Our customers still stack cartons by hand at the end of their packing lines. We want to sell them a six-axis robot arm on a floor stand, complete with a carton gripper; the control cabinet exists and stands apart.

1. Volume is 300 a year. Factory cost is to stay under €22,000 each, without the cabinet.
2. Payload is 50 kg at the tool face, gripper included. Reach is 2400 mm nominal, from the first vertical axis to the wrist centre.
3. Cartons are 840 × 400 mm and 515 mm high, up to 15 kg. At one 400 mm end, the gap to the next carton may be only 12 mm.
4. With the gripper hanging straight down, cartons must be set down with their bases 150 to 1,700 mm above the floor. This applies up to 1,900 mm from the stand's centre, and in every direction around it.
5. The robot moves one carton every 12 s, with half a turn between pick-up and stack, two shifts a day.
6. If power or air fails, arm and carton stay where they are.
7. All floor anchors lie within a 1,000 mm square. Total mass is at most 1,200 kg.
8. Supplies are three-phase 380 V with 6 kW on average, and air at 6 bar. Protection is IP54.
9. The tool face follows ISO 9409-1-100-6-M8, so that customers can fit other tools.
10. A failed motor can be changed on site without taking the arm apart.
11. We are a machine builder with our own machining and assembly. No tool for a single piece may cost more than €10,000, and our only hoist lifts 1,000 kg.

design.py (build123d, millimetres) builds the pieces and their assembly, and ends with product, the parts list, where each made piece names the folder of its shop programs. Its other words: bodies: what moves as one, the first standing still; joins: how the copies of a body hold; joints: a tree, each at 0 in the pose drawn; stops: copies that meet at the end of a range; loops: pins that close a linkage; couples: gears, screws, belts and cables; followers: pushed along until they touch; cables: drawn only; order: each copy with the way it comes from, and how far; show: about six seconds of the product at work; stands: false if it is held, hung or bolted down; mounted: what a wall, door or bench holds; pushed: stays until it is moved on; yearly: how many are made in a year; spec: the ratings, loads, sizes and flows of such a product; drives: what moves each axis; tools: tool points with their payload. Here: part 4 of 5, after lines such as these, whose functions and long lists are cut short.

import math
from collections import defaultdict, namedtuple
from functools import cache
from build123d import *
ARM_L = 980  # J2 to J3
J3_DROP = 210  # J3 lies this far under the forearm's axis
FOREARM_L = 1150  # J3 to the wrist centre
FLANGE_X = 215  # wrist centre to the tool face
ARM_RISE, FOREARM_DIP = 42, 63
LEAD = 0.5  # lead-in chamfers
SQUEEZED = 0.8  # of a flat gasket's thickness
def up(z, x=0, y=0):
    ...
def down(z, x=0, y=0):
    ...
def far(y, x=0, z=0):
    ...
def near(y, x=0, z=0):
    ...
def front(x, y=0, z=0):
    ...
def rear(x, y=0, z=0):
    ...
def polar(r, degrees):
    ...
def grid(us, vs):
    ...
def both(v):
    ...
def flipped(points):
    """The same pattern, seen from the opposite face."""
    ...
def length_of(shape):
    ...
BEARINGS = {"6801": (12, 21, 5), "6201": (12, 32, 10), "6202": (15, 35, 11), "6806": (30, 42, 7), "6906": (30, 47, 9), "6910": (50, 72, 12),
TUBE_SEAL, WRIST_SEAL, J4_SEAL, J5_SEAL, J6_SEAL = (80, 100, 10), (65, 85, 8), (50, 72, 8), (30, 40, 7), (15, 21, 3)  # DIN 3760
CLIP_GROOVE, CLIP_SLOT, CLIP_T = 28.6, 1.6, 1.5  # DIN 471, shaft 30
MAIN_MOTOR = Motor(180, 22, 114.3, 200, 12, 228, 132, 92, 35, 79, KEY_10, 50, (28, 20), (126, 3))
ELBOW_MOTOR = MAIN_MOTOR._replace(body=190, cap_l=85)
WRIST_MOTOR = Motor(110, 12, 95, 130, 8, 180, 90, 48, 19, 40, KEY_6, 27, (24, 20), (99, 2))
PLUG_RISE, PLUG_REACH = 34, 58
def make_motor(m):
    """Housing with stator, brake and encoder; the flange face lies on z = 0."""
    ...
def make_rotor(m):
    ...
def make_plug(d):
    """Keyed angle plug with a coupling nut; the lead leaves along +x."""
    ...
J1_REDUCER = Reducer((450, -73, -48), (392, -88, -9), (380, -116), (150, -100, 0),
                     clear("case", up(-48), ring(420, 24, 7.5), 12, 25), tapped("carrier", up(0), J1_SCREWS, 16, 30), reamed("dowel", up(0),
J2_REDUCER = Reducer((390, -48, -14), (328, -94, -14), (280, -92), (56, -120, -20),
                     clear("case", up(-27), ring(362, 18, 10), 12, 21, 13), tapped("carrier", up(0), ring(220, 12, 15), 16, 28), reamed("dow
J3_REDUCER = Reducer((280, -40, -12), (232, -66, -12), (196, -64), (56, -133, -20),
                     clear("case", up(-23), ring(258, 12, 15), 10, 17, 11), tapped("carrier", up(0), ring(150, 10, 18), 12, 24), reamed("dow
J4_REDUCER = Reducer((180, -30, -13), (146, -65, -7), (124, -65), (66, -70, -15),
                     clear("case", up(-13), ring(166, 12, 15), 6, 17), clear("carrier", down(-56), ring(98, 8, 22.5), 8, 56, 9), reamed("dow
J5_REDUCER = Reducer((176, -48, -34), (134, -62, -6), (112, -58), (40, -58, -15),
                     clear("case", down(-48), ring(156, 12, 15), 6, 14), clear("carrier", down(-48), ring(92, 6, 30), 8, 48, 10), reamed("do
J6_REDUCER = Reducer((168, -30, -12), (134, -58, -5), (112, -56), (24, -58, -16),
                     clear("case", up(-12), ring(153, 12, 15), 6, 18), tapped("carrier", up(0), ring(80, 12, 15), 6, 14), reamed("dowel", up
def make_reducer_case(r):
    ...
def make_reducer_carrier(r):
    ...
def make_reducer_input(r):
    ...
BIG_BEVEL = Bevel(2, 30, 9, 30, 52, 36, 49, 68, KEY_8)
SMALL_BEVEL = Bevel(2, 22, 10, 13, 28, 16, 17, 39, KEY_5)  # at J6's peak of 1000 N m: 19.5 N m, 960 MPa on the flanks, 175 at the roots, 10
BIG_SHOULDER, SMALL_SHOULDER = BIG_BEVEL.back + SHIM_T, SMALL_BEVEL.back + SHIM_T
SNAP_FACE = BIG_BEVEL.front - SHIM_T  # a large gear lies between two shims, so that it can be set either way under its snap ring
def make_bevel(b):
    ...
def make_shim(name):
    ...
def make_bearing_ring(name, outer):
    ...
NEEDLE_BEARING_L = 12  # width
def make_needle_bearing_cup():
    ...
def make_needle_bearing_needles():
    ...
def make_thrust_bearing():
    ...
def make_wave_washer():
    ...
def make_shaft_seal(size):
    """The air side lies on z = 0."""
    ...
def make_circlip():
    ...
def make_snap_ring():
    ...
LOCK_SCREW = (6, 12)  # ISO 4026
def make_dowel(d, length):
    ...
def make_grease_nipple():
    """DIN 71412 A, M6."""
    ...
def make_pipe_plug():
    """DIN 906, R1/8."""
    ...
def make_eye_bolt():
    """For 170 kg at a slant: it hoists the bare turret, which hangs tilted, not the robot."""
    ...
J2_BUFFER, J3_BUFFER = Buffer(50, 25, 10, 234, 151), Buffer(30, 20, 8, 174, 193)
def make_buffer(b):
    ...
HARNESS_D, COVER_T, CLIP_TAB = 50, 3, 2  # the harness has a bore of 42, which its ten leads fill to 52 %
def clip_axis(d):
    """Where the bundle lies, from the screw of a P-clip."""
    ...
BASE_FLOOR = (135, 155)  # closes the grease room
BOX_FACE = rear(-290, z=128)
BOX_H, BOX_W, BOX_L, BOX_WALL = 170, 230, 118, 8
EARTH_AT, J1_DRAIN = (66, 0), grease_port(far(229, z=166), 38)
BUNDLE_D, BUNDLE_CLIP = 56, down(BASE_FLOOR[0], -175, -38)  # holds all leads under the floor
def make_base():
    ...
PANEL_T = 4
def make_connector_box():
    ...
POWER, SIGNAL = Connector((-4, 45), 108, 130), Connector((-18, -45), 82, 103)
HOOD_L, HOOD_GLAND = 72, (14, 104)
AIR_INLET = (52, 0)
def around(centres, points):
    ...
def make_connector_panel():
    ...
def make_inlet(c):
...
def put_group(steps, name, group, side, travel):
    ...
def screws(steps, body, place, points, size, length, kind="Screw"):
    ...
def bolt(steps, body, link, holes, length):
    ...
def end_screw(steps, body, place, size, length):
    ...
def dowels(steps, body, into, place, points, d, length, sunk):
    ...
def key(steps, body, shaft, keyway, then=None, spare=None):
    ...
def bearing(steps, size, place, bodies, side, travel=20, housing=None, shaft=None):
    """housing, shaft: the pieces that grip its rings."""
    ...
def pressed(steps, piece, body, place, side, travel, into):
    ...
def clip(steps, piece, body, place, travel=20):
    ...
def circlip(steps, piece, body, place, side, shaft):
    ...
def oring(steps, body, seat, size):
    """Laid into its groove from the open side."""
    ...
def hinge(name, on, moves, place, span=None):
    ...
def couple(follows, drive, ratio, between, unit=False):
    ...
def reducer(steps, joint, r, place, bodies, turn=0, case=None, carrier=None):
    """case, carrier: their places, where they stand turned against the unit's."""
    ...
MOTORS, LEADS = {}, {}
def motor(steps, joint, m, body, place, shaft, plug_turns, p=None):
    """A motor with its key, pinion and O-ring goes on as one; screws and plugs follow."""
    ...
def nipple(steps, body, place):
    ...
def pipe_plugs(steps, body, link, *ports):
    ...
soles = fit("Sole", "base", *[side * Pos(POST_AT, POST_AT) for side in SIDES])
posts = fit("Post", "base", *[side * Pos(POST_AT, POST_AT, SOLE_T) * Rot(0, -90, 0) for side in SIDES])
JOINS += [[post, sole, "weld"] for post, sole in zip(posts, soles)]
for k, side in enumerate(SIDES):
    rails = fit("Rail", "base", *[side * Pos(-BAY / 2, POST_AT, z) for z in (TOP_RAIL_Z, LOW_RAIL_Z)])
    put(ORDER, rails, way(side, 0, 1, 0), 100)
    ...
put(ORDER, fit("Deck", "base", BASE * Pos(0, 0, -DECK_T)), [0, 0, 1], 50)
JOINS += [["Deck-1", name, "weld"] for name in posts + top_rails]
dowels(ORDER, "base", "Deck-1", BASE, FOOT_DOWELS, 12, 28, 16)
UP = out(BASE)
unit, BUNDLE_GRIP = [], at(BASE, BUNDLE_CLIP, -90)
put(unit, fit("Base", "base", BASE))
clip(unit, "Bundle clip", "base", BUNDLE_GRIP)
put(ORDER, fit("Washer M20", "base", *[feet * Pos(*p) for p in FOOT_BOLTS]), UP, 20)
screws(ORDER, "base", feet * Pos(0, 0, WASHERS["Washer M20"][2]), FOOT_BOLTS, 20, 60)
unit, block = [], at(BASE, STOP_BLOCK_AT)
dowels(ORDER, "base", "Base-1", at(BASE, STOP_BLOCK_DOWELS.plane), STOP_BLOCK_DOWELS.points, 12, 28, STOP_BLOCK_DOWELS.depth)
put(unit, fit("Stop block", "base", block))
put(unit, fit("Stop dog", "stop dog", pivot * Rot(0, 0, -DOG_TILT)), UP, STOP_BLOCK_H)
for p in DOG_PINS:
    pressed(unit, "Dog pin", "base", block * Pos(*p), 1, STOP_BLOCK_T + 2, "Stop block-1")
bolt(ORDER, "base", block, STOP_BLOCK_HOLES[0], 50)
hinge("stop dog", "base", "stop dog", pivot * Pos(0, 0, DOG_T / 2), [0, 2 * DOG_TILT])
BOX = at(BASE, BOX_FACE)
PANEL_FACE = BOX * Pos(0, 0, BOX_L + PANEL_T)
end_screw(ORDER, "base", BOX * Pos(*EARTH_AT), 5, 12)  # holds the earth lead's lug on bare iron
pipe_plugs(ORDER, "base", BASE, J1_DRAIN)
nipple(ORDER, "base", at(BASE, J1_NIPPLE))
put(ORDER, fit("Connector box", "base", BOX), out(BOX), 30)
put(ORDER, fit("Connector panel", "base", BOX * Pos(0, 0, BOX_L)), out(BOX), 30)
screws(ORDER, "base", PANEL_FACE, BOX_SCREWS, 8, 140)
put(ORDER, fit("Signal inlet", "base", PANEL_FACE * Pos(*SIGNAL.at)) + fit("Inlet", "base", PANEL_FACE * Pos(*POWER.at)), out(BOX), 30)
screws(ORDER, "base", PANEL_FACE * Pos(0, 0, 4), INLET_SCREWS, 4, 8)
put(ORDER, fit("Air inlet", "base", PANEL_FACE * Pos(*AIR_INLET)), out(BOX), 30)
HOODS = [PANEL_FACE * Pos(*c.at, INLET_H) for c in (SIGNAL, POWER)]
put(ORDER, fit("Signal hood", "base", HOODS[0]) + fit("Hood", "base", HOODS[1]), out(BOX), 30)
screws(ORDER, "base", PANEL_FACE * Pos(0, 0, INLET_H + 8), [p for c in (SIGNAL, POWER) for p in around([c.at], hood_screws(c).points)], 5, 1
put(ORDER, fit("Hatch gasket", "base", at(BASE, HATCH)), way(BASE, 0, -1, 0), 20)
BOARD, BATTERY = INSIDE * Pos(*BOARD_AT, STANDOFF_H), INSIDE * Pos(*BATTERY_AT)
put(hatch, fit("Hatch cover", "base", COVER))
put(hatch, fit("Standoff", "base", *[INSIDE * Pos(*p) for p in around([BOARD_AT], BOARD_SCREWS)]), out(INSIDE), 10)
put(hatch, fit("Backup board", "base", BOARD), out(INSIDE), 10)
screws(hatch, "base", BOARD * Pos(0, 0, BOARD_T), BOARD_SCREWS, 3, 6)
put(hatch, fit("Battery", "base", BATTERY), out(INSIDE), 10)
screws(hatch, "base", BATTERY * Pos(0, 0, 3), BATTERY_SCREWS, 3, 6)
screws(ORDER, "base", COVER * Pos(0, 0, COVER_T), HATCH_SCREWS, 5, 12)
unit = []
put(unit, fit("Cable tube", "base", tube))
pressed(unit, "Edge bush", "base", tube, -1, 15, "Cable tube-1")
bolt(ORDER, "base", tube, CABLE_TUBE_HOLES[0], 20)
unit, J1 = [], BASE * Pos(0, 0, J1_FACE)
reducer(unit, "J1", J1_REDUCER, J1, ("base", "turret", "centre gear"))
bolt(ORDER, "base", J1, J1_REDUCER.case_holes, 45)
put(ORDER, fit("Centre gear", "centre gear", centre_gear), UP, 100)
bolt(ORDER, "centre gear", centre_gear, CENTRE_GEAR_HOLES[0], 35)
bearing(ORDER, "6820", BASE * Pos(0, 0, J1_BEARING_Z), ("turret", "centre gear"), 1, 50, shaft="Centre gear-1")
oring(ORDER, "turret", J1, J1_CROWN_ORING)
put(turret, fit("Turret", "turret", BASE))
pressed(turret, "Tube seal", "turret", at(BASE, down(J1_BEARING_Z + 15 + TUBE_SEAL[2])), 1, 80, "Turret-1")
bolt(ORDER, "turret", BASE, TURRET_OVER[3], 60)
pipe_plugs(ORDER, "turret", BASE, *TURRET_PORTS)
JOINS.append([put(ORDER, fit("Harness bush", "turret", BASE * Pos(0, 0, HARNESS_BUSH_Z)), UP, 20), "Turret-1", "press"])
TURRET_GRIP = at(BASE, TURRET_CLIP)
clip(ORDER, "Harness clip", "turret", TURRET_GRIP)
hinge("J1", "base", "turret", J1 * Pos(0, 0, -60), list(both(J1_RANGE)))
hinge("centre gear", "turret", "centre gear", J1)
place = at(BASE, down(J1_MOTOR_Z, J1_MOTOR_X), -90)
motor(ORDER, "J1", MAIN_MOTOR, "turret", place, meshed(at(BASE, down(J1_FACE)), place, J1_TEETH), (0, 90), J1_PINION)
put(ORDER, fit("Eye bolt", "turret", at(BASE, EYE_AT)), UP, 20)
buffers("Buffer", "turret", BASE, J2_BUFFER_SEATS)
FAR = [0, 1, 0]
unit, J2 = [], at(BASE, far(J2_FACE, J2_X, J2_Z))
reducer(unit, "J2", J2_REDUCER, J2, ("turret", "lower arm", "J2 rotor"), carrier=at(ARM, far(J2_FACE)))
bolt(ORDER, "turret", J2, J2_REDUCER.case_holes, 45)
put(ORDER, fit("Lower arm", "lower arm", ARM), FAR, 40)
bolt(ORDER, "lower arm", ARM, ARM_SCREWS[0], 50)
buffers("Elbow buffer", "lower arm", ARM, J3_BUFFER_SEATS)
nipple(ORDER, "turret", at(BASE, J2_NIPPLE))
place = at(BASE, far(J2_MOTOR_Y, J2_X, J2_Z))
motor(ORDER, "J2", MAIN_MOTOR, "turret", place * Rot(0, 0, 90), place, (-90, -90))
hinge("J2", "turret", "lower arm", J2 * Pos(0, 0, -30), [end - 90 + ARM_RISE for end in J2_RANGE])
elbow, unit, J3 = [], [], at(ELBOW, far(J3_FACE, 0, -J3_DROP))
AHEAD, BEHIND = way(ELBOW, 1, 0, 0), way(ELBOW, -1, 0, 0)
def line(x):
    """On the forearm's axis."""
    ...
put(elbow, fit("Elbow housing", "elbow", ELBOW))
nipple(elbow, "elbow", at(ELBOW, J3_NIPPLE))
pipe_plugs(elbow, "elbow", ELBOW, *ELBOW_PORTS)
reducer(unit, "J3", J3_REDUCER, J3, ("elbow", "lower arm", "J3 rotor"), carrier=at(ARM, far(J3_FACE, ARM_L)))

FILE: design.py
bolt(elbow, "elbow", J3, J3_REDUCER.case_holes, 35)
unit = []
put(unit, fit("J4 gear tube", "J4 input", line(STACK_X["J4"])))
bearing(unit, "6910", line(CASE_FLOOR), ("elbow", "J4 input"), 1, 215, "Elbow housing-1", "J4 gear tube-1")
key(unit, "J4 input", line(STACK_X["J4"]), J4_TUBE_KEYWAY)
put_group(elbow, "J4 gear tube", unit, BEHIND, 310)
put_group(ORDER, "elbow", elbow, [0, -1, 0], 40)
bolt(ORDER, "lower arm", ARM, ARM_SCREWS[1], 40)
for h, name in zip(ARM_HUBS, ("Shoulder cover", "Elbow cover")):
    place = at(ARM, far(ARM_BACK, h.x))
    put(ORDER, fit(name, "lower arm", place), FAR, 20)
    screws(ORDER, "lower arm", place * Pos(0, 0, COVER_T), hub_covers(h), 6, 12)
ARM_GRIPS = [at(ARM, seat, 90) for seat in (far(ARM_BACK + COVER_T, 0, CLIP_ASIDE), *ARM_CLIPS, far(ARM_BACK + COVER_T, ARM_L, CLIP_ASIDE))]
for place in ARM_GRIPS:
    clip(ORDER, "Harness clip", "lower arm", place)
place = at(ELBOW, far(J3_MOTOR_Y, 0, -J3_DROP))
motor(ORDER, "J3", ELBOW_MOTOR, "elbow", place, place, (135, 90))
J3_NOW = 90 + ARM_RISE + FOREARM_DIP
hinge("J3", "lower arm", "elbow", J3 * Pos(0, 0, -26), [end - J3_NOW for end in J3_RANGE])
couple("J3 rotor", "J3", -J3_REDUCER.ratio, ["J3 reducer input-1", "J3 reducer carrier-1"], True)

# J4
forearm, J4 = [], line(J4_FACE)
reducer(forearm, "J4", J4_REDUCER, J4, ("elbow", "forearm", "J4 input"))
unit = []
put(unit, fit("Forearm", "forearm", ELBOW))
pressed(unit, "J4 seal", "forearm", at(ELBOW, rear(J4_FACE + J4_SEAL[2])), 1, 20, "Forearm-1")
dowels(unit, "forearm", "Forearm-1", at(ELBOW, WRIST_DOWEL.plane), WRIST_DOWEL.points, 8, 16, 8)
put_group(forearm, "sealed forearm", unit, AHEAD, 20)
bolt(forearm, "forearm", J4, J4_REDUCER.carrier_holes, 70)
put_group(ORDER, "forearm", forearm, AHEAD, 100)
bolt(ORDER, "elbow", J4, J4_REDUCER.case_holes, 30)
hinge("J4", "elbow", "forearm", J4 * Pos(0, 0, -22), [-360, 360])
hinge("J4 input", "elbow", "J4 input", line(CASE_FLOOR + 6))
couple("J4 input", "J4", J4_REDUCER.ratio, ["J4 reducer input-1", "J4 reducer carrier-1"], True)

# The two long shafts in their sleeve, with a mitre gear each
def mitre(steps, b, shim, body, place, shaft, travel=30):
    """The shim is picked to suit the measured shoulder and the mounting distance that is marked on the gear. A large gear's second shim is picked to fill the room under the snap ring."""
    put(steps, fit(shim, body, place * Pos(0, 0, b.back)), out(place, -1), travel)
    key(steps, body, *shaft)
    put(steps, fit("Large mitre gear" if b is BIG_BEVEL else "Small mitre gear", body, place), out(place, -1), travel)
    if b is SMALL_BEVEL:
        end_screw(steps, body, at(place, down(b.front)), 5, 16)
    else:
        put(steps, fit(shim, body, place * Pos(0, 0, SNAP_FACE)), out(place, -1), travel)


shafts, TAIL, TUBE, SPINDLE, APEX = [], line(TUBE_REAR), line(TUBE_JOINT_X), line(SPINDLE_REAR), at(WRIST, rear(0))
put(shafts, fit("J5 tube", "J5 tube", TUBE))
pressed(shafts, "Steady", "J5 tube", TUBE * Pos(0, 0, TUBE_SOCKET[1] + STEADY_SEAT[1] - STEADY[2]), -1, 60, "J5 tube-1")
pressed(shafts, "J5 tail tube", "J5 tube", TAIL, -1, 40, "J5 tube-1")
nose = FOREARM_L - TUBE_NOSE
pressed(shafts, "J6 seal", "J5 tube", line(nose - TUBE_SEATS[1]), 1, TUBE_SEATS[1] + 5, "J5 tube-1")
for x in (nose - TUBE_SEATS[1] + J6_SEAL[2], nose - NEEDLE_BEARING_L - LEAD):
    JOINS.append([put(shafts, fit("Needle cup", "J5 tube", line(x)) + fit("Needle cage", "J6 shaft", line(x)), AHEAD, nose - x + 5), "J5 tube-1", "press"])
bearing(shafts, "6906", line(SLEEVE_BEARINGS[0]), ("forearm", "J5 tube"), 1, 90, shaft="J5 tube-1")
unit = []
put(unit, fit("Bearing sleeve", "forearm", line(SLEEVE_REAR)))
pressed(unit, "J5 seal", "forearm", line(SLEEVE_BEARINGS[1] - J5_SEAL[2] - 2), 1, 30, "Bearing sleeve-1")
put_group(shafts, "sleeve", unit, AHEAD, 190)
bearing(shafts, "6906", line(SLEEVE_BEARINGS[1]), ("forearm", "J5 tube"), 1, 50, shaft="J5 tube-1")
mitre(shafts, BIG_BEVEL, "Large shim", "J5 tube", APEX, (TUBE, J5_TUBE_KEYWAY))
circlip(shafts, "Snap ring 30", "J5 tube", line(FOREARM_L - SNAP_FACE), 1, "J5 tube-1")
put(shafts, fit("J6 shaft", "J6 shaft", SPINDLE), BEHIND, SPINDLE_L + 10)
put(shafts, fit("Wave washer", "J5 tube", line(J6_BEARING_X + 5)), BEHIND, 40)  # draws the shaft back against its thrust bearing
bearing(shafts, "6801", line(J6_BEARING_X), ("J5 tube", "J6 shaft"), -1, 40, shaft="J6 shaft-1")
put(shafts, fit("Thrust bearing", "J6 shaft", line(nose)), AHEAD, 35)
key(shafts, "J6 shaft", SPINDLE, J6_SHAFT_KEYWAYS[0], -40, 1)
mitre(shafts, SMALL_BEVEL, "Thrust shim", "J6 shaft", APEX, (SPINDLE, J6_SHAFT_KEYWAYS[1], 30))
wrist = []
put(wrist, fit("Wrist housing", "forearm", WRIST))
nipple(wrist, "forearm", at(WRIST, WRIST_NIPPLE_AT))
pipe_plugs(wrist, "forearm", WRIST, WRIST_DRAIN)


def cartridge(steps, name, piece, holes, body, apex, gear):
    """Gear shaft and mitre gear in two ball bearings; the end screw clamps gear, shim, inner rings and spacer."""
    group, back, shaft = [], apex * Pos(0, 0, SMALL_SHOULDER), gear * Pos(0, 0, SMALL_NOSE)
    put(group, fit(piece, body, back))
    spindle = fit("Gear shaft", name, shaft)
    bearing(group, "6202", back, (body, name), -1, 20, shaft=spindle[0])
    put(group, fit("Spacer", name, back * Pos(0, 0, GEAR_BEARING_W)), out(apex), CARTRIDGE_L)
    bearing(group, "6202", back * Pos(0, 0, GEAR_BEARING_W + SPACER_L), (body, name), 1, 20, shaft=spindle[0])
    put(group, spindle, out(apex), 90)
    if holes is LAY_CARTRIDGE_HOLES:
        mitre(group, SMALL_BEVEL, "Small shim", name, gear, (shaft, GEAR_SHAFT_KEYWAY))
    put_group(steps, name, group, out(apex), 90)
    bolt(steps, body, back, holes, 5 * round(holes.depth / 5 + 2))
    if holes is CARTRIDGE_HOLES:  # larger than the trunnion's pilot, this gear goes on through the reducer's opening
        mitre(steps, SMALL_BEVEL, "Small shim", name, gear, (shaft, GEAR_SHAFT_KEYWAY, -90), 110)
    hinge(name, body, name, back * Pos(0, 0, CARTRIDGE_L / 2))


# The fork with its gear train, then J5 and the J6 reducer
NEAR = [0, -1, 0]
cross_apex, lay_apex, J6 = at(WRIST, near(0)), at(FORK, near(0, LAYSHAFT_X)), at(FORK, front(J6_FACE))
cross = mitred(APEX, cross_apex, SMALL_BEVEL.teeth)
idler = meshed(cross, at(FORK, near(-TRAIN_Y, IDLER_X)), TRAIN_TEETH)
lay = meshed(idler, lay_apex, TRAIN_TEETH[::-1])
last = mitred(lay, at(FORK, front(LAYSHAFT_X)), SMALL_BEVEL.teeth)
unit = []
put(unit, fit("Wrist fork", "fork", FORK))
pipe_plugs(unit, "fork", FORK, *FORK_PORTS)
bearing(unit, "6813", at(FORK, near(TRUNNION_BEARING_Y)), ("fork", "forearm"), -1, 40, "Wrist fork-1")
pressed(unit, "Wrist seal", "fork", at(FORK, near(TRUNNION_BEARING_Y + 12)), -1, 30, "Wrist fork-1")
put_group(wrist, "fork", unit, way(FORK, 1, 0, 0), 180)
cartridge(wrist, "cross shaft", "Cartridge", CARTRIDGE_HOLES, "forearm", cross_apex, cross)
put_group(wrist, "long shafts", shafts, BEHIND, 220)
cartridge(wrist, "layshaft", "Lay cartridge", LAY_CARTRIDGE_HOLES, "fork", lay_apex, lay)
pin = at(FORK, near(CHEEK[1] + 6, IDLER_X))
put(wrist, fit("Idler pin", "fork", pin), NEAR, 30)
unit = []
put(unit, fit("Idler", "idler", idler))
bearing(unit, "6201", idler * Pos(0, 0, IDLER_SEAT - BEARINGS["6201"][2]), ("idler", "fork"), -1, 20, "Idler-1")
put_group(wrist, "idler", unit, NEAR, 30)
end_screw(wrist, "fork", idler * Pos(0, 0, IDLER_SEAT), 6, 40)
hinge("idler", "fork", "idler", idler * Pos(0, 0, 7))
put(wrist, fit("Side gasket", "fork", at(FORK, near(CHEEK[1]))), NEAR, 40)
cover = at(FORK, near(CHEEK[1] - SQUEEZED * SIDE_GASKET.t))
put(wrist, fit("Side cover", "fork", cover), NEAR, 40)
bolt(wrist, "fork", cover, SIDE_COVER_HOLES, 35)
pipe_plugs(wrist, "fork", cover, *SIDE_COVER_PORTS)

unit, J5 = [], at(WRIST, near(J5_FACE))
gear = mitred(APEX, at(WRIST, far(0)), BIG_BEVEL.teeth)
sun = J5 * Rot(0, 0, turn_of(gear, J5))
reducer(unit, "J5", J5_REDUCER, J5, ("fork", "forearm", "J5 input"), turn_of(gear, J5), case=at(FORK, near(J5_FACE)))
mitre(unit, BIG_BEVEL, "Large shim", "J5 input", gear, (sun, J5_SUN_KEYWAY, 30))
circlip(unit, "Snap ring 30", "J5 input", at(gear, down(SNAP_FACE)), 1, "J5 reducer input-1")
put_group(wrist, "J5 reducer", unit, FAR, 90)
bolt(wrist, "forearm", J5, J5_REDUCER.carrier_holes, 60)
cover = at(FORK, far(J5_FACE - J5_REDUCER.flange[1]))
oring(wrist, "fork", cover, J5_REDUCER.oring)
put(wrist, fit("Drum cover", "fork", cover), FAR, 30)
bolt(wrist, "fork", cover, DRUM_COVER_HOLES[0], 35)
hinge("J5", "forearm", "fork", at(WRIST, far(J5_FACE + 20)), [FOREARM_DIP - 90 - 110, FOREARM_DIP - 90 + 110])
hinge("J5 input", "forearm", "J5 input", at(WRIST, far(J5_FACE + 20)))
hinge("J5 tube", "forearm", "J5 tube", line(SLEEVE_BEARINGS[1]))
couple("J5 input", "J5", -J5_REDUCER.ratio, ["J5 reducer input-1", "J5 reducer case-1"], True)
couple("J5 tube", "J5 input", 1, ["Large mitre gear-1", "Large mitre gear-2"])

unit, TOOL = [], way(FORK, 1, 0, 0)
reducer(unit, "J6", J6_REDUCER, J6, ("fork", "flange", "J6 input"), turn_of(last, J6))
mitre(unit, SMALL_BEVEL, "Small shim", "J6 input", last, (J6 * Rot(0, 0, turn_of(last, J6)), J6_SUN_KEYWAY))
put_group(wrist, "J6 reducer", unit, TOOL, 80)
bolt(wrist, "fork", J6, J6_REDUCER.case_holes, 30)
flange = at(FORK, front(FLANGE_X - TOOL_T))
put(wrist, fit("Tool flange", "flange", flange), TOOL, 20)
bolt(wrist, "flange", flange, TOOL_FLANGE_HOLES[0], 16)
put_group(ORDER, "wrist", wrist, AHEAD, 860)
seat = at(ELBOW, rear(WRIST_SCREW_X))
for u, v in WRIST_SCREWS:
    put(ORDER, fit("Screw M8x45", "forearm", seat * Pos(u, v)), path=[way(seat, 0, 0, 55), way(seat, 2 * u, 2 * v, 0)])
hinge("J6", "fork", "flange", J6 * Pos(0, 0, -20), [-360, 360])
hinge("J6 input", "fork", "J6 input", J6 * Pos(0, 0, -30))
hinge("J6 shaft", "forearm", "J6 shaft", line(FOREARM_L - TUBE_NOSE))
couple("J6 input", "J6", J6_REDUCER.ratio, ["J6 reducer input-1", "J6 reducer carrier-1"], True)
couple("layshaft", "J6 input", -1, ["Small mitre gear-3", "Small mitre gear-4"])
couple("idler", "layshaft", -TRAIN_TEETH[0] / TRAIN_TEETH[1], ["Idler-1", "Gear shaft-2"])
couple("cross shaft", "idler", -TRAIN_TEETH[1] / TRAIN_TEETH[0], ["Gear shaft-1", "Idler-1"])
couple("J6 shaft", "cross shaft", 1, ["Small mitre gear-1", "Small mitre gear-2"])

# Seal and bearing of the J5 tube go in from the rear, over a fitting sleeve; then the gear stack, the motor plate and the three wrist motors
pressed(ORDER, "J5 seal", "J4 input", at(ELBOW, rear(STACK_X["J4"] + 16)), 1, 80, "J4 gear tube-1")
bearing(ORDER, "6806", line(STACK_X["J4"]), ("J4 input", "J5 tube"), -1, 70, "J4 gear tube-1")
key(ORDER, "J5 tube", TAIL, J5_TAIL_KEYWAY, -70)
put(ORDER, fit("J5 gear", "J5 tube", line(STACK_X["J5"])), BEHIND, 80)
circlip(ORDER, "Circlip 30", "J5 tube", line(STACK_X["J5"] - CLIP_T), -1, "J5 tail tube-1")
put(ORDER, fit("J6 gear", "J6 shaft", line(STACK_X["J6"])), BEHIND, 50)
end_screw(ORDER, "J6 shaft", at(ELBOW, rear(STACK_X["J6"])), 5, 12)
PLATE = at(ELBOW, rear(CASE_REAR))
dowels(ORDER, "elbow", "Elbow housing-1", PLATE, PLATE_DOWELS, 8, 24, 12)
put(ORDER, fit("Motor plate", "elbow", PLATE), BEHIND, 30)
bolt(ORDER, "elbow", PLATE, MOTOR_PLATE_CUTS[3], 25)
nipple(ORDER, "elbow", PLATE * Pos(*WRIST_NIPPLE, MOTOR_PLATE_T))
pipe_plugs(ORDER, "elbow", PLATE, CASE_DRAIN)
for joint, p, sockets, plugs, shaft, wheel in (("J4", J4_PINION, -90, (0, -50), "J4 input", "J4 gear tube-1"), ("J5", J5_PINION, -90, (-70, -50), "J5 tube", "J5 gear-1"), ("J6", J6_PINION, 0, (-20, -110), "J6 shaft", "J6 gear-1")):
    place = line(WRIST_MOTOR_X) * Pos(*polar(WRIST_MOTOR_R, WRIST_MOTOR_TURN[joint]))
    motor(ORDER, joint, WRIST_MOTOR, "elbow", place * Rot(0, 0, sockets), meshed(line(WRIST_MOTOR_X), place, WRIST_TEETH[joint]), plugs, p)
    couple(f"{joint} rotor", shaft, -WRIST_TEETH[joint][0] / WRIST_TEETH[joint][1], [f"{joint} pinion-1", wheel])

# Brackets and clips
yoke = []
YOKE_CLIP, MANIFOLD = at(ELBOW, down(YOKE_TOP - BRACKET_T, YOKE_CLIP_X)), at(ELBOW, front(YOKE_FRONT, z=MANIFOLD_Z))
put(yoke, fit("Yoke", "elbow", ELBOW))
WING_CLIP = YOKE_CLIP * Pos(*YOKE_CLIPS[1])
clip(yoke, "Conduit clip", "elbow", YOKE_CLIP, 100)
clip(yoke, "Harness clip", "elbow", WING_CLIP)
put(yoke, fit("Tool manifold", "elbow", MANIFOLD), AHEAD, 20)
screws(yoke, "elbow", MANIFOLD * Pos(0, 0, 7), MANIFOLD_SCREWS, 5, 12)
put_group(ORDER, "yoke", yoke, way(ELBOW, 0, 0, 1), 60)
screws(ORDER, "elbow", at(ELBOW, rear(YOKE_REAR)), YOKE_SCREWS, 6, 16)
stay = at(ELBOW, near(-CASE_HALF - 2))
STAY_GRIP = stay * Pos(*STAY_CLIP, BRACKET_T) * Rot(0, 0, 120)
put(ORDER, fit("Stay", "elbow", stay), NEAR, 20)
screws(ORDER, "elbow", stay * Pos(0, 0, BRACKET_T), STAY_FEET, 5, 16)
clip(ORDER, "Conduit clip", "elbow", STAY_GRIP)
put(ORDER, fit("Cable tie", "elbow", *[at(ELBOW, Plane(tie[:3], z_dir=tie[3:])) for tie in CONDUIT_TIES]), in_place="tied")
LINE_GRIP = at(ELBOW, PAD_TOP) * Pos(*LINE_CLIP) * Rot(0, 0, 90)
clip(ORDER, "Line clip", "forearm", LINE_GRIP)
put(ORDER, fit("Line tie", "forearm", at(ELBOW, LINE_TIE)) + fit("Trunk tie", "base", at(FLOOR, TRUNK_TIE)), in_place="tied")


# Gripper
def slot_nuts(steps, body, place, points, size, travel):
    """Slid into the slots from the profile's end; place lies on its face, with x along it."""
    put(steps, fit(f"Slot nut M{size}", body, *[place * Pos(*p) for p in points]), way(place, 1, 0, 0), travel)


DOWN, RIGHT, LEFT = [0, 0, -1], [1, 0, 0], [-1, 0, 0]
dowels(ORDER, "flange", "Tool flange-1", at(HAND, down(0)), TOOL_DOWEL, 8, 16, 8)
adapter = at(HAND, down(ADAPTER_SPIGOT))
put(ORDER, fit("Adapter", "flange", adapter), DOWN, 20)
bolt(ORDER, "flange", adapter, ADAPTER_HOLES[0], 20)
dowels(ORDER, "flange", "Adapter-1", at(adapter, ADAPTER_DOWELS.plane), ADAPTER_DOWELS.points, 10, 24, ADAPTER_DOWELS.depth)
hand, top = [], at(HAND, up(BEAM_Z + PROFILE / 2))
DECK_TOP = top * Pos(0, 0, PLATE_T)
put(hand, fit("Beam", "flange", *[at(HAND, front(BEAM_X[0], y, BEAM_Z)) for y in both(BEAM_Y)]))
slot_nuts(hand, "flange", top, BRIDGE_BEAMS + HEAD_SCREWS, 6, BEAM_L)
slot_nuts(hand, "flange", at(HAND, down(BEAM_UNDER)), grid(GUIDE_SCREWS, both(BEAM_Y)), 4, BEAM_L)
put(hand, fit("Head plate", "flange", top), UP, 20)
screws(hand, "flange", DECK_TOP, HEAD_SCREWS, 6, 20)
for sign, face in ((-1, far(PROFILE / 2 - BEAM_Y)), (1, near(BEAM_Y - PROFILE / 2))):
    points = GUSSET_SCREWS if sign > 0 else flipped(GUSSET_SCREWS)
    slot_nuts(hand, "flange", at(HAND, face), points, 6, BEAM_L)
    put(hand, fit("Gusset", "flange", at(HAND, near(sign * GUSSET_Y + PLATE_T / 2))), [0, -sign, 0], 20)
    screws(hand, "flange", at(HAND, face.offset(PLATE_T)), points, 6, 20)
unit, jaw = [], at(HAND, rear(FIXED_JAW_X))
put(unit, fit("Jaw rib", "flange", at(HAND, far(-JAW_RIB_L / 2, FIXED_JAW_X + PROFILE / 2, JAW_RIB_Z))))
slot_nuts(unit, "flange", jaw * Rot(0, 0, 90), [(v, -u) for u, v in JAW_RIB_SCREWS], 6, JAW_RIB_L)
put(unit, fit("Fixed jaw", "flange", jaw), LEFT, 20)
screws(unit, "flange", jaw * Pos(0, 0, JAW_T), JAW_RIB_SCREWS, 6, 16, "Flat screw")
JOINS.append([put(unit, fit("Blade pad", "flange", jaw * Pos(0, 0, -BLADE_PAD_T)), RIGHT, 20), "Fixed jaw-1", "glue"])
put_group(hand, "fixed jaw", unit, LEFT, 50)
screws(hand, "flange", jaw * Pos(0, 0, JAW_T), grid(GUSSET_TAPS, both(GUSSET_Y)), 6, 20, "Flat screw")
put(hand, fit("Jaw bridge", "flange", top), UP, 20)
screws(hand, "flange", top * Pos(0, 0, JAW_T), BRIDGE_BEAMS + BRIDGE_GUSSETS, 6, 16)
for y in both(BEAM_Y):
    guide = at(HAND, down(BEAM_UNDER, 0, y))
    put(hand, fit("Guide rail", "flange", guide), DOWN, 20)
    bolt(hand, "flange", guide, GUIDE_HOLES, 20)
    put(hand, fit("Guide car", "jaw", *[guide * Pos(x, 0) for x in GUIDE_CARS]), RIGHT, GUIDE_X[1] - GUIDE_CARS[0] + 30)
clamp, CLAMP = [], at(HAND, front(CLAMP_FACE, z=CLAMP_Z))
put(clamp, fit("Clamp cylinder", "flange", CLAMP) + fit("Clamp cylinder rod", "jaw", CLAMP))
CLAMP_CHECKS = [at(CLAMP, port.plane, turn) for port, turn in zip(CLAMP_PORTS, (-60, 60))]
put(clamp, fit("Clamp check valve", "flange", *CLAMP_CHECKS), FAR, 10)
put(clamp, fit("Mount", "flange", at(HAND, front(CLAMP_FACE))), RIGHT, 70)
screws(clamp, "flange", CLAMP * Pos(0, 0, PLATE_T), CLAMP_SCREWS, 6, 20)
put(clamp, fit("Rod lug", "jaw", at(HAND, front(LUG_X))), RIGHT, 30)
put(clamp, fit("Rod nut", "jaw", CLAMP * Pos(0, 0, CLAMP_SHOULDER + PLATE_T)), RIGHT, 20)
put_group(hand, "clamp cylinder", clamp, DOWN, 60)
screws(hand, "flange", DECK_TOP, MOUNT_SCREWS, 6, 20)
jaw, sledge = [], at(HAND, up(SLEDGE_UNDER))
put(jaw, fit("Sledge", "jaw", sledge))
put(jaw, fit("Upright", "jaw", *[at(HAND, down(SLEDGE_UNDER, *p)) for p in SLEDGE_UPRIGHTS]), DOWN, 20)
screws(jaw, "jaw", sledge * Pos(0, 0, PLATE_T), SLEDGE_UPRIGHTS, 8, 25)

face = at(HAND, rear(UPRIGHT_X - PROFILE / 2))
upper = at(HAND, Plane((UPRIGHT_X, -UPRIGHT_Y - PROFILE / 2, UPPER_EAR_Z), UP, NEAR))
slot_nuts(jaw, "jaw", face * Rot(0, 0, 180), [(-u, v) for u, v in JAW_SCREWS], 6, UPRIGHT_L)
slot_nuts(jaw, "jaw", upper * Rot(0, 0, 180), [(-u, v) for u, v in EAR_SCREWS], 6, UPRIGHT_L)
back = at(HAND, front(UPRIGHT_X + PROFILE / 2, z=PIVOT_Z), 180)
slot_nuts(jaw, "jaw", back, grid([0], both(UPRIGHT_Y)), 6, UPRIGHT_L)
put(jaw, fit("Moving jaw", "jaw", face), LEFT, 20)
screws(jaw, "jaw", face * Pos(0, 0, JAW_T), JAW_SCREWS, 6, 16)
JOINS.append([put(jaw, fit("Jaw pad", "jaw", face * Pos(0, 0, JAW_T)), LEFT, 20), "Moving jaw-1", "glue"])
put(jaw, fit("Upper ear", "jaw", at(upper, down(PLATE_T))), NEAR, 20)
screws(jaw, "jaw", upper * Pos(0, 0, PLATE_T), EAR_SCREWS, 6, 20)
put_group(hand, "jaw", jaw, DOWN, 40)
screws(hand, "jaw", at(HAND, down(SLEDGE_UNDER)), SLEDGE_CARS, 4, 16)
screws(hand, "jaw", at(HAND, down(SLEDGE_UNDER)), SLEDGE_LUG, 6, 20)
put(hand, fit("End plate", "flange", at(HAND, front(BEAM_X[1]))), RIGHT, 20)
screws(hand, "flange", at(HAND, front(BEAM_X[1] + PLATE_T)), grid([BEAM_Z], both(BEAM_Y)), 8, 25)

comb, PIVOT = [], HAND * Pos(UPRIGHT_X, 0, PIVOT_Z)
SWUNG = PIVOT * Rot(0, -FINGER_OPEN, 0)
lower = at(SWUNG, Plane((0, -FINGER_Y - PROFILE / 2, -LOWER_EAR_AT), UP, NEAR))
put(comb, fit("Finger", "comb", *[at(SWUNG, down(FINGER_TAIL, 0, y)) for y in both(FINGER_Y)]))
for y in both(FINGER_Y):
    for face in (near(y), far(y)):
        pressed(comb, "Pivot bush", "comb", at(SWUNG, face), 1, 25, f"Finger-{1 + (y > 0)}")
slot_nuts(comb, "comb", lower * Rot(0, 0, 180), [(-u, v) for u, v in EAR_SCREWS], 6, FINGER_L)
tips = at(SWUNG, down(FINGER_TAIL - FINGER_L))
put(comb, fit("Comb", "comb", tips), out(tips), 20)
screws(comb, "comb", tips * Pos(0, 0, JAW_T), grid([0], both(FINGER_Y)), 8, 20)
put_group(hand, "comb", comb, RIGHT, 100)
put(hand, fit("Thrust washer", "jaw", at(PIVOT, near(-UPRIGHT_Y - PROFILE / 2)), at(PIVOT, far(UPRIGHT_Y + PROFILE / 2))), UP, 40)
put(hand, fit("Pivot shaft", "jaw", at(PIVOT, far(-PIVOT_HALF))), FAR, 2 * PIVOT_HALF + 5)
for face in (near(-PIVOT_HALF), far(PIVOT_HALF)):
    end_screw(hand, "jaw", at(PIVOT, face), 6, 16)
put(hand, fit("Set screw M6x12", "jaw", *[back * Pos(0, y, PIVOT_D / 2 + LOCK_SCREW[1] - PROFILE / 2) for y in both(UPRIGHT_Y)]), out(back), 20)  # their tips lock the shaft
along = (swing_pin(FINGER_OPEN) - SWING_TOP).normalized()
SWING = at(HAND, Plane(SWING_TOP, Vector(FAR).cross(along) * -1, along))
top_pin = at(HAND, near(-UPRIGHT_Y - PROFILE / 2 - PLATE_T, SWING_TOP.X, SWING_TOP.Z))
low_pin = at(lower, down(0, EAR_PIN, -EAR_OUT[1]))
swing = []
put(swing, fit("Swing cylinder", "swing barrel", SWING) + fit("Swing cylinder rod", "swing rod", SWING))
SWING_CHECKS = [at(SWING, port.plane, turn) for port, turn in zip(SWING_PORTS, (180, 165))]
put(swing, fit("Check valve", "swing barrel", *SWING_CHECKS), out(SWING_CHECKS[0]), 10)
put(swing, fit("Pin bush", "comb", low_pin), NEAR, 30)
put(swing, fit("Lower ear", "comb", at(lower, down(PLATE_T))), NEAR, 20)
end_screw(swing, "comb", low_pin * Pos(0, 0, length_of(PIN_BUSH)), 8, 35)
put(hand, fit("Pin bush", "jaw", top_pin), NEAR, 30)
put_group(hand, "swing cylinder", swing, NEAR, 60)
screws(hand, "comb", lower * Pos(0, 0, PLATE_T), EAR_SCREWS, 6, 20)
end_screw(hand, "jaw", top_pin * Pos(0, 0, length_of(PIN_BUSH)), 8, 35)
put(hand, fit("Valve", "flange", *[DECK_TOP * Pos(*p) for p in VALVES]), UP, 20)
screws(hand, "flange", DECK_TOP * Pos(0, 0, VALVE_H), around(VALVES, VALVE_SCREWS), 4, 40)
SWITCH, JUNCTION, HAND_GRIP = at(DECK_TOP * Pos(*VALVES[1]), front(TEE_HALF - 10, TEE_AT, VALVE_H / 2)), DECK_TOP * Pos(*JUNCTION_AT), DECK_TOP * Pos(*HAND_CLIP) * Rot(0, 0, 90)
pressed(hand, "Pressure switch", "flange", SWITCH, 1, 12, "Valve-2")
put(hand, fit("Junction box", "flange", JUNCTION), UP, 20)
bolt(hand, "flange", JUNCTION, JUNCTION_HOLES, 20)
clip(hand, "Line clip", "flange", HAND_GRIP)
put_group(ORDER, "gripper", hand, DOWN, 30)
screws(ORDER, "flange", at(top, down(0)), ADAPTER_SCREWS, 10, 30)
put(ORDER, fit("Carton", "flange", HAND), NEAR, 2 * GRIP_HALF + 20)
JOINTS += [{"name": "jaw", "type": "slide", "on": "flange", "moves": "jaw", "at": spot(HAND, sum(GUIDE_CARS) / 2, 0, BEAM_UNDER - 9), "axis": RIGHT, "range": [0, CLAMP_OPEN]},
           {"name": "swing", "type": "slide", "on": "swing barrel", "moves": "swing rod", "at": spot(SWING, 0, 0, SWING_BARREL[1]), "axis": out(SWING), "range": [0, round(SWING_STROKE, 2)]}]
hinge("comb", "jaw", "comb", at(PIVOT, far(0)))
hinge("swing barrel", "jaw", "swing barrel", at(SWING, far(0)))
JOINTS.append(JOINTS.pop(-3))

# ---------------------------------------------------------------- cables and hoses
def cable(d, finish, *stations):
    """A station: body, link, point and, where it is set, the way that the cable runs there."""
    points = [Vector(spot(link, *point)) for _, link, point, *_ in stations]
    ways = [Vector(way(s[1], *s[3])) if len(s) > 3 else (p - points[max(k - 1, 0)]).normalized() + (points[min(k + 1, len(points) - 1)] - p).normalized() if 0 < k < len(points) - 1
            else points[max(k, 1)] - points[max(k, 1) - 1] for k, (s, p) in enumerate(zip(stations, points))]
    return {"d": d, "finish": finish, "through": [[s[0], list(p), [round(v, 4) for v in w.normalized()]] for s, p, w in zip(stations, points, ways)]}


def run(body, link, *points):
    """Stations on one body; a point of six numbers carries its way."""
    return [(body, link, p[:3], p[3:]) if len(p) > 3 else (body, link, p) for p in points]


def into(body, plug):
    return run(body, plug, (PLUG_REACH + 5, 0, PLUG_RISE, -1, 0, 0), (PLUG_REACH, 0, PLUG_RISE, -1, 0, 0))


def bundle(body, link, *stations):
    """Frames along a bundle that doesn't roll, from the J1 tube outward; a station: point, way, and how far the leads are spread."""
    frames, across = [], Vector(1, 0, 0)
    for x, y, z, *ahead, spread in stations:
        ahead = Vector(ahead).normalized()
        across -= ahead * across.dot(ahead)
        frames.append((body, at(link, Plane((x, y, z), across, ahead)), spread))
    return frames


def strand(frames, name, places=TUBE_CABLES):
    u, v = places[name][:2]
    return [(body, frame, (u * spread, v * spread, 0), (0, 0, 1)) for body, frame, spread in frames]


def riser(name, finish, start, *onward):
    """From the connector box through the clip, round the base's room and up the J1 tube: 1.35 m share J1's twist, 135 degrees a metre."""
    return cable(TUBE_CABLES[name][2], finish, *start, *strand(BASE_LOOP[::-1] + TURRET_RISE[:1], name), *onward)


def terminal(name, c):
    """On an inlet; the leads keep their order in the bundle, and fan out along the insert."""
    body, frame, point, _ = strand(BASE_LOOP, name)[-1]
    (_, v, w), (_, _, middle) = (spot(BASE.inverse() * frame, *p) for p in (point, (0, 0, 0)))
    across, along = (1, 2.2) if c is POWER else (0.5, 1.4)
    return run(body, BASE, (TERMINALS, c.at[1] + across * v, BOX_FACE.origin.Z + c.at[0] + along * (w - middle), 1, 0, 0), *CROSSINGS.get(name, ()))


def through_clip(body, place, d, sign=1, aside=0, above=0, along=0):
    x, _, z = clip_axis(d)
    return run(body, place, (x + aside, along, z + above, 0, sign, 0))


def branch(clip_place, aside, above, along=0):
    """Where a lead lies in the harness, before it leaves it on the elbow."""
    return through_clip("elbow", clip_place, HARNESS_D, 1, aside, above, along)


BLACK, ORANGE, GREEN, GREY, BLUE, CLEAR_HOSE = "black rubber", "#d9732a plastic", "#5f7f72 plastic", "#74777a plastic", "#1c6fd6 plastic", "#d8dadc plastic"
TERMINALS = BOX_FACE.origin.X - BOX_L - PANEL_T + 16
POWER_Y, SIGNAL_Y = POWER.at[1], SIGNAL.at[1]
CROSSINGS = {"J3 encoder": [(-305, -12, 71)], "J4 encoder": [(-339, -7, 82), (-291, 20, 75)], "J5 encoder": [(-299, 13, 130)], "tool signals": [(-333, 4, 135), (-306, 19, 134)],
             "tool air": [(-337, 15, 121), (-319, 18, 113)]}  # where these pass the power leads in the box
BASE_LOOP = bundle("base", BASE, (0, 0, 165, 0, 0, 1, 1), (-20, -20, 88, 0.48, 0.48, 0.75, 1), (-72, -80, 38, 0.35, 0.9, 0.25, 0.9), (-52, -168, 30, -0.7, 0.6, 0, 0.85), (60, -178, 30, -0.95, -0.3, 0, 0.85),
                   (170, -70, 30, -0.4, -0.9, 0, 0.85), (165, 85, 30, 0.45, -0.9, 0, 0.85), (50, 175, 30, 1, -0.1, 0, 0.85), (-52, 135, 45, 0.6, 0.75, -0.3, 0.85), (-102, 42, 88, 0.6, 0.75, -0.35, 0.85),
                   (BUNDLE_CLIP.origin.X, 0, BASE_FLOOR[0] - clip_axis(BUNDLE_D)[2], 1, 0, 0, 0.85), (-255, 0, 96, 1, 0, 0.05, 0.9))
SLEEVE_MOUTH = spot(BASE.inverse() * TURRET_GRIP, CLIP_ASIDE, 0, clip_axis(HARNESS_D)[2])
TURRET_RISE = bundle("turret", BASE, (0, 0, HARNESS_BUSH_Z, 0, 0, 1, 1), (-10, 19, 443, -0.2, 0.55, 0.78, 1.08), (*SLEEVE_MOUTH, 0, 1, 0, 1))
CONDUIT_END = 24  # past its last clip
(VALVE_A, VALVE_Y), (VALVE_B, _), PORT_Z = *VALVES, VALVE_H + 14
SOCKETS = [run("flange", JUNCTION, (*p, JUNCTION_H + 12, 0, 0, 1)) for p in JUNCTION_PORTS]
CABLES = [
    # the two trunks to the cabinet, tied together, and the air supply
    *[cable(TRUNK_D, BLACK, *run("base", hood, (HOOD_GLAND[0], 0, HOOD_GLAND[1], 0, 0, 1)), *run("base", FLOOR, (-632, 2.4 * y, 1285)), *run("base", at(FLOOR, TRUNK_TIE), (y, 0, 0, 0, 0, 1)),
            *run("base", FLOOR, (-622, 1.3 * y, 880), (-572, 1.6 * y, 560), (-557, 1.8 * y, 150, 0, 0, -1), (-697, 1.8 * y, 13, -1, 0, 0), (-950, 1.8 * y, 13, -1, 0, 0)))
      for hood, y in zip(HOODS, both((TRUNK_D + PAIR_GAP) / 2))],
    cable(8, BLACK, *run("base", PANEL_FACE, (*AIR_INLET, 20, 0, 0, 1)), *run("base", FLOOR, (-545, 0, 1335), (-600, 0, 1215), (-602, 0, 1050), (-560, -20, 700), (-535, -55, 130, 0, 0, -1), (-660, -55, 4, -1, 0, 0), (-950, -55, 4, -1, 0, 0))),
    # J1 and J2: power with brake, and encoder
    riser("J1 power", ORANGE, terminal("J1 power", POWER), *run("turret", BASE, (-37, -5, 438), (-62, 53, 493), (-137, 118, 531)), into("turret", LEADS["J1"][0])[1]),
    riser("J1 encoder", GREEN, terminal("J1 encoder", SIGNAL), *run("turret", BASE, (-49, -9, 441), (-56, 34, 501), (-90, 96, 550), (-127, 139, 588), (-217, 134, 653), (-238, 116, 692)), into("turret", LEADS["J1"][1])[1]),
    riser("J2 power", ORANGE, terminal("J2 power", POWER), *run("turret", BASE, (14, -50, 416), (53, -149, 419), (79, -168, 435), (118, -164, 480)), *into("turret", LEADS["J2"][0])),
    riser("J2 encoder", GREEN, terminal("J2 encoder", SIGNAL), *run("turret", BASE, (0, -50, 405), (14, -105, 416), (52, -179, 410), (68, -216, 462), (120, -224, 516)), *into("turret", LEADS["J2"][1])),
    # the other ten enter the arm's harness on the turret
    *[riser(name, finish, terminal(name, c), *strand(TURRET_RISE[1:], name, HARNESS_LEADS)) for kind, finish, c in (("power", ORANGE, POWER), ("encoder", GREEN, SIGNAL)) for name in (f"J{k} {kind}" for k in range(3, 7))],
    riser("tool signals", BLACK, terminal("tool signals", SIGNAL), *strand(TURRET_RISE[1:], "tool signals", HARNESS_LEADS)),
    riser("tool air", BLUE, run("base", PANEL_FACE, (*AIR_INLET, -16, 0, 0, -1)) + run("base", BASE, *CROSSINGS["tool air"]), *strand(TURRET_RISE[1:], "tool air", HARNESS_LEADS)),
    # the harness: a loop to a clip on each joint's axis, long enough to keep a radius of 150 at the ends of J2 and J3, and along the lower arm's far side; then the grey conduit over the elbow
    cable(HARNESS_D, BLACK, *run("turret", BASE, (*SLEEVE_MOUTH, 0, 1, 0), (-41, 159, 466), (-169, 353, 362), (-164, 454, 338), (-105, 538, 343), (-14, 575, 376), (74, 551, 429)), *run("lower arm", BASE, (193, 371, 573)),
          *[station for grip in ARM_GRIPS for station in through_clip("lower arm", grip, HARNESS_D, -1)], *run("lower arm", ELBOW, (-21, 363, -148)),
          *run("elbow", ELBOW, (-104, 485, 17), (-83, 526, 113), (-14, 525, 194), (71, 475, 234), (174, 331, 218)), *branch(WING_CLIP, 0, 0), *branch(YOKE_CLIP, 0, 0)),
    cable(CONDUIT_D, GREY, *branch(YOKE_CLIP, 0, 0), *run("elbow", ELBOW, (160, -80, 218), *CONDUIT_TIES), *branch(STAY_GRIP, 0, 0), *branch(STAY_GRIP, 0, 0, CONDUIT_END)),
    # J3 to J6
    cable(13.5, BLACK, *branch(STAY_GRIP, 2, -6, 14), *run("elbow", ELBOW, (-222, -126, -112), (-181, -86, -150), (-52, -120, -130), (60, -154, -128), (111, -145, -139)), *into("elbow", LEADS["J3"][0])),
    cable(7, BLACK, *branch(STAY_GRIP, -8, 9, 14), *run("elbow", ELBOW, (-204, -145, -99), (-170, -113, -109), (-14, -170, -108), (78, -175, -109)), *into("elbow", LEADS["J3"][1])),
    cable(12, BLACK, *branch(WING_CLIP, -12, 7), *run("elbow", ELBOW, (138, 83, 201), (81, 87, 149), (55, 90, 108)), *into("elbow", LEADS["J4"][0])),
    cable(7, BLACK, *branch(WING_CLIP, -15, -7), *run("elbow", ELBOW, (112, 91, 217), (53, 91, 192), (-34, 88, 153)), *into("elbow", LEADS["J4"][1])),
    cable(12, BLACK, *branch(WING_CLIP, 1, 14), *run("elbow", ELBOW, (158, 90, 199), (114, 88, 162), (52, 125, 116), (2, 149, 68)), *into("elbow", LEADS["J5"][0])),
    cable(7, BLACK, *branch(WING_CLIP, -2, -1), *run("elbow", ELBOW, (141, 95, 221), (85, 116, 172), (31, 136, 121), (-38, 148, 53)), *into("elbow", LEADS["J5"][1])),
    cable(12, BLACK, *run("elbow", ELBOW, CONDUIT_TIES[0], (73, -164, 117), (47, -126, 80)), *into("elbow", LEADS["J6"][0])),
    cable(7, BLACK, *run("elbow", ELBOW, CONDUIT_TIES[3], (-127, -165, -12), (-147, -158, 27)), *into("elbow", LEADS["J6"][1])),
    # the tool's feed; its air line and signal line hang slack beside the forearm for a turn of J4 each way.
    # Between their two clips they are 1260 long, of which a turn of J6 either way takes up 1030 with J5 straight, and 1150 with J5 at its worst
    cable(12, BLACK, *branch(WING_CLIP, 12, 4), *run("elbow", ELBOW, (160, 47, 193), (176, 15, 195)), *run("elbow", MANIFOLD, (0, 0, 0, 0, 0, 1))),
    *[cable(TOOL_LINE_D, BLACK, *run("elbow", MANIFOLD, (-14, 2 * side, MANIFOLD_L, 0, 0, 1)),
            *run("elbow", ELBOW, (320, 32 - side, 172), (301, 81 - side, 106), (325, 136 - side, 20), (390, 174 - side, -65), (490, 175 - side, -85), (590, 135 - side, -30), (651, 72 - side, 54)),
            *through_clip("forearm", LINE_GRIP, 2 * TOOL_LINE_D + 2, -1, -side),
            *run("forearm", ELBOW, (807 + 0.3 * side, -22 - side, 70 + 0.6 * side), (855 + 0.7 * side, -78, 10 + 0.9 * side)), *run("forearm", at(ELBOW, LINE_TIE), (side, 0, 0, 0, 0, 1)), *run("forearm", HAND, (-199 + side, -215, 206), (-184 + 3 * side, -345 - 3 * side, 48)),
            *run("flange", HAND, (-100 + 1.5 * side, -402 - 2 * side, -100), (-50 + 1.2 * side, -250, -135), (-54 + side, -120 - side / 2, -141)), *through_clip("flange", HAND_GRIP, 2 * TOOL_LINE_D + 2, -1, -side), *run("flange", DECK_TOP, *end))
      for side, end in ((-4.5, [(VALVE_A - TEE_HALF, VALVE_Y + TEE_AT, VALVE_H / 2, 1, 0, 0)]), (4.5, [(JUNCTION_AT[0] - 12, JUNCTION_AT[1] + 31, 8, 1, 0, 0)]))],
    # the gripper's hoses, and the pilot tubes between each pair of check valves
    cable(8, CLEAR_HOSE, *run("flange", DECK_TOP, (VALVE_A + TEE_HALF, VALVE_Y + TEE_AT, VALVE_H / 2), (VALVE_B - TEE_HALF, VALVE_Y + TEE_AT, VALVE_H / 2))),
    *[cable(6, CLEAR_HOSE, *run("flange", DECK_TOP, (VALVE_A, VALVE_Y + v, PORT_Z, 0, 0, 1), (145 - v, -9, 88 - v * 0.6, 0.3, 1, -0.15), (HOSE_HOLE[0] - v, HOSE_HOLE[1] - 4, -5, -0.05 * v, -0.4, -1)),
            *run("flange", check, (*CHECK_INLET, -1, 0, 0))) for (_, v), check in zip(VALVE_PORTS, CLAMP_CHECKS)],
    *[cable(8, BLUE, *run("flange", DECK_TOP, (VALVE_B, VALVE_Y + v, PORT_Z, 0, 0, 1), (246, -80 + v, 87), (379, -110 + v, 72), (490 + v, -150 + v, 45)),
            *run("swing barrel", SWING, (52 + v, -12 - v, -50), *below), *run("swing barrel", check, (*CHECK_INLET, -1, 0, 0))) for (_, v), check, below in zip(VALVE_PORTS, SWING_CHECKS, ([], [(56, -22, 60)]))],
    *[cable(4, CLEAR_HOSE, *run(body, a, (*CHECK_TAP, 0, 1, 0), (CHECK_TAP[0] - 1, 32, 32, 0, 0, 1)), *run(body, b, (0, 0, CHECK_H, 0, 0, -1))) for body, pair in (("flange", CLAMP_CHECKS), ("swing barrel", SWING_CHECKS)) for a, b in (pair, pair[::-1])],
    # from the junction box to the two valves, the pressure switch and the cylinders' switches
    cable(4, BLACK, *SOCKETS[1], *run("flange", DECK_TOP, (88, -126, 68), (VALVE_A, VALVE_Y - 52, 46, 0, 0, -1))),
    cable(4, BLACK, *SOCKETS[0], *run("flange", DECK_TOP, (VALVE_A, VALVE_Y - 72, 72), (VALVE_B, VALVE_Y - 52, 46, 0, 0, -1))),
    cable(4, BLACK, *SOCKETS[3], *run("flange", DECK_TOP, (100, -30, 50), (190, -12, 52)), *run("flange", SWITCH, (8, 0, 30, -1, 0, 0))),
    cable(4, BLACK, *SOCKETS[4], *run("flange", DECK_TOP, (90, 0, 45), (HOSE_HOLE[0], HOSE_HOLE[1] + 10, -5, 0, 0, -1)), *run("flange", CLAMP, (-13, -31, CLAMP_SWITCHES[1], 0, 1, 0))),
    cable(4, BLACK, *SOCKETS[2], *run("flange", DECK_TOP, (120, -102, 68), (246, -102, 72), (379, -130, 60), (476, -165, 30)), *run("swing barrel", SWING, (30, -26, -30), (0, -23, SWING_SWITCHES[0] - 11, 0, 0, 1))),
    cable(3, BLACK, *run("flange", CLAMP, (-13, -28, CLAMP_SWITCHES[1] + 11), (-13, -28, CLAMP_SWITCHES[0] - 11))),
    cable(3, BLACK, *run("swing barrel", SWING, (0, -23, SWING_SWITCHES[0] + 11), (0, -23, SWING_SWITCHES[1] - 11))),
    # earth, from the power inlet to the base
    cable(4, "#8fb82a plastic", *run("base", BASE, (TERMINALS, POWER_Y, 170, 1, 0, 0)), *run("base", BOX, (EARTH_AT[0], 32, 20), (EARTH_AT[0], 7, 3, 0, -1, 0))),
    # encoder backup
    cable(3, BLACK, *run("base", BATTERY, (18, 0, 12, 1, 0, 0), (44, 0, 38, 1, 0.4, 0.35)), *run("base", BOARD, (BOARD_PLUGS[0], 0, BOARD_T + 7, 0, 0, -1))),
    cable(5, BLACK, *run("base", BOARD, (BOARD_PLUGS[1], 0, BOARD_T + 7, 0, 0, 1)), *run("base", BASE, (20, -180, 80), (-140, -80, 72), (-270, -56, 78), (TERMINALS, SIGNAL_Y - 10, 76, -1, 0, 0))),
]

if __name__ == "__main__":
    assembly = Compound(children=[
        *[place * make_sole() for place in PLACES["Sole"]],  # Sole
        *[place * make_post() for place in PLACES["Post"]],  # Post
        *[place * make_rail() for place in PLACES["Rail"]],  # Rail
        *[place * make_brace() for place in PLACES["Brace"]],  # Brace
        PLACES["Deck"][0] * make_deck(),  # Deck-1
        PLACES["Base"][0] * make_base(),  # Base-1
        PLACES["Bundle clip"][0] * make_p_clip(BUNDLE_D, 24),  # Bundle clip-1
        PLACES["Stop block"][0] * make_stop_block(),  # Stop block-1
        PLACES["Stop dog"][0] * make_stop_dog(),  # Stop dog-1
        *[place * make_dowel(DOG_PIN_D, STOP_BLOCK_T) for place in PLACES["Dog pin"]],  # Dog pin
        *[place * make_pipe_plug() for place in PLACES["Pipe plug"]],  # Pipe plug
        PLACES["Connector box"][0] * make_connector_box(),  # Connector box-1
        PLACES["Connector panel"][0] * make_connector_panel(),  # Connector panel-1
        PLACES["Inlet"][0] * make_inlet(POWER),  # Inlet-1
        PLACES["Signal inlet"][0] * make_inlet(SIGNAL),  # Signal inlet-1
        PLACES["Air inlet"][0] * make_air_inlet(),  # Air inlet-1
        PLACES["Hood"][0] * make_hood(POWER),  # Hood-1
        PLACES["Signal hood"][0] * make_hood(SIGNAL),  # Signal hood-1
        PLACES["Hatch gasket"][0] * make_hatch_gasket(),  # Hatch gasket-1
        PLACES["Hatch cover"][0] * make_hatch_cover(),  # Hatch cover-1
        *[place * make_standoff() for place in PLACES["Standoff"]],  # Standoff
        PLACES["Backup board"][0] * make_backup_board(),  # Backup board-1
        PLACES["Battery"][0] * make_battery(),  # Battery-1
        PLACES["Cable tube"][0] * make_cable_tube(),  # Cable tube-1
        PLACES["Edge bush"][0] * make_edge_bush(),  # Edge bush-1
        PLACES["J1 reducer case"][0] * make_reducer_case(J1_REDUCER),  # J1 reducer case-1
        PLACES["J1 reducer carrier"][0] * make_reducer_carrier(J1_REDUCER),  # J1 reducer carrier-1
        PLACES["J1 reducer input"][0] * make_reducer_input(J1_REDUCER),  # J1 reducer input-1
        PLACES["Centre gear"][0] * make_centre_gear(),  # Centre gear-1
        PLACES["Turret"][0] * make_turret(),  # Turret-1
        PLACES["Tube seal"][0] * make_shaft_seal(TUBE_SEAL),  # Tube seal-1
        PLACES["Bearing 6820 outer ring"][0] * make_bearing_ring("6820", True),  # Bearing 6820 outer ring-1
        PLACES["Bearing 6820 inner ring"][0] * make_bearing_ring("6820", False),  # Bearing 6820 inner ring-1
        PLACES["Harness bush"][0] * make_harness_bush(),  # Harness bush-1
        *[place * make_motor(MAIN_MOTOR) for place in PLACES["Main motor"]],  # Main motor
        *[place * make_rotor(MAIN_MOTOR) for place in PLACES["Main motor rotor"]],  # Main motor rotor
        PLACES["J1 pinion"][0] * make_j1_pinion(),  # J1 pinion-1
        *[place * make_plug(28) for place in PLACES["Angle plug 28"]],  # Angle plug 28
        *[place * make_plug(24) for place in PLACES["Angle plug 24"]],  # Angle plug 24
        *[place * make_plug(20) for place in PLACES["Angle plug 20"]],  # Angle plug 20
        PLACES["Eye bolt"][0] * make_eye_bolt(),  # Eye bolt-1
        PLACES["J2 reducer case"][0] * make_reducer_case(J2_REDUCER),  # J2 reducer case-1
        PLACES["J2 reducer carrier"][0] * make_reducer_carrier(J2_REDUCER),  # J2 reducer carrier-1
        PLACES["J2 reducer input"][0] * make_reducer_input(J2_REDUCER),  # J2 reducer input-1
        PLACES["Lower arm"][0] * make_lower_arm(),  # Lower arm-1
        *[place * make_buffer(J2_BUFFER) for place in PLACES["Buffer"]],  # Buffer
        *[place * make_buffer(J3_BUFFER) for place in PLACES["Elbow buffer"]],  # Elbow buffer
        *[place * make_grease_nipple() for place in PLACES["Grease nipple"]],  # Grease nipple
        PLACES["Elbow housing"][0] * make_elbow_housing(),  # Elbow housing-1
        PLACES["J3 reducer case"][0] * make_reducer_case(J3_REDUCER),  # J3 reducer case-1
        PLACES["J3 reducer carrier"][0] * make_reducer_carrier(J3_REDUCER),  # J3 reducer carrier-1
        PLACES["J3 reducer input"][0] * make_reducer_input(J3_REDUCER),  # J3 reducer input-1
        PLACES["J4 gear tube"][0] * make_j4_gear_tube(),  # J4 gear tube-1
        *[place * make_bearing_ring("6910", True) for place in PLACES["Bearing 6910 outer ring"]],  # Bearing 6910 outer ring
        *[place * make_bearing_ring("6910", False) for place in PLACES["Bearing 6910 inner ring"]],  # Bearing 6910 inner ring
        PLACES["Bearing 6806 outer ring"][0] * make_bearing_ring("6806", True),  # Bearing 6806 outer ring-1
        PLACES["Bearing 6806 inner ring"][0] * make_bearing_ring("6806", False),  # Bearing 6806 inner ring-1
        PLACES["Shoulder cover"][0] * make_shoulder_cover(),  # Shoulder cover-1
        *[place * make_p_clip(HARNESS_D, 24) for place in PLACES["Harness clip"]],  # Harness clip
        PLACES["Elbow cover"][0] * make_elbow_cover(),  # Elbow cover-1
        PLACES["Elbow motor"][0] * make_motor(ELBOW_MOTOR),  # Elbow motor-1
        PLACES["Elbow motor rotor"][0] * make_rotor(ELBOW_MOTOR),  # Elbow motor rotor-1
        PLACES["J4 reducer case"][0] * make_reducer_case(J4_REDUCER),  # J4 reducer case-1
        PLACES["J4 reducer carrier"][0] * make_reducer_carrier(J4_REDUCER),  # J4 reducer carrier-1
        PLACES["J4 reducer input"][0] * make_reducer_input(J4_REDUCER),  # J4 reducer input-1
        PLACES["Forearm"][0] * make_forearm(),  # Forearm-1
        PLACES["J5 tube"][0] * make_j5_tube(),  # J5 tube-1
        PLACES["J5 tail tube"][0] * make_j5_tail_tube(),  # J5 tail tube-1
        PLACES["Steady"][0] * make_steady(),  # Steady-1
        PLACES["J4 seal"][0] * make_shaft_seal(J4_SEAL),  # J4 seal-1
        *[place * make_shaft_seal(J5_SEAL) for place in PLACES["J5 seal"]],  # J5 seal
        PLACES["J6 seal"][0] * make_shaft_seal(J6_SEAL),  # J6 seal-1
        *[place * make_needle_bearing_cup() for place in PLACES["Needle cup"]],  # Needle cup
        *[place * make_needle_bearing_needles() for place in PLACES["Needle cage"]],  # Needle cage
        PLACES["Thrust bearing"][0] * make_thrust_bearing(),  # Thrust bearing-1
        PLACES["Wave washer"][0] * make_wave_washer(),  # Wave washer-1
        *[place * make_bearing_ring("6906", True) for place in PLACES["Bearing 6906 outer ring"]],  # Bearing 6906 outer ring
        *[place * make_bearing_ring("6906", False) for place in PLACES["Bearing 6906 inner ring"]],  # Bearing 6906 inner ring
        PLACES["Bearing sleeve"][0] * make_bearing_sleeve(),  # Bearing sleeve-1
        *[place * make_bevel(BIG_BEVEL) for place in PLACES["Large mitre gear"]],  # Large mitre gear
        PLACES["Circlip 30"][0] * make_circlip(),  # Circlip 30-1
        *[place * make_snap_ring() for place in PLACES["Snap ring 30"]],  # Snap ring 30
        *[place * make_shim("Large shim") for place in PLACES["Large shim"]],  # Large shim
        *[place * make_shim("Small shim") for place in PLACES["Small shim"]],  # Small shim
        PLACES["Thrust shim"][0] * make_shim("Thrust shim"),  # Thrust shim-1
        PLACES["J6 shaft"][0] * make_j6_shaft(),  # J6 shaft-1
        PLACES["Bearing 6801 outer ring"][0] * make_bearing_ring("6801", True),  # Bearing 6801 outer ring-1
        PLACES["Bearing 6801 inner ring"][0] * make_bearing_ring("6801", False),  # Bearing 6801 inner ring-1
        *[place * make_bevel(SMALL_BEVEL) for place in PLACES["Small mitre gear"]],  # Small mitre gear
        PLACES["Wrist housing"][0] * make_wrist_housing(),  # Wrist housing-1
        PLACES["Wrist fork"][0] * make_wrist_fork(),  # Wrist fork-1
        PLACES["Wrist seal"][0] * make_shaft_seal(WRIST_SEAL),  # Wrist seal-1
        PLACES["Bearing 6813 outer ring"][0] * make_bearing_ring("6813", True),  # Bearing 6813 outer ring-1
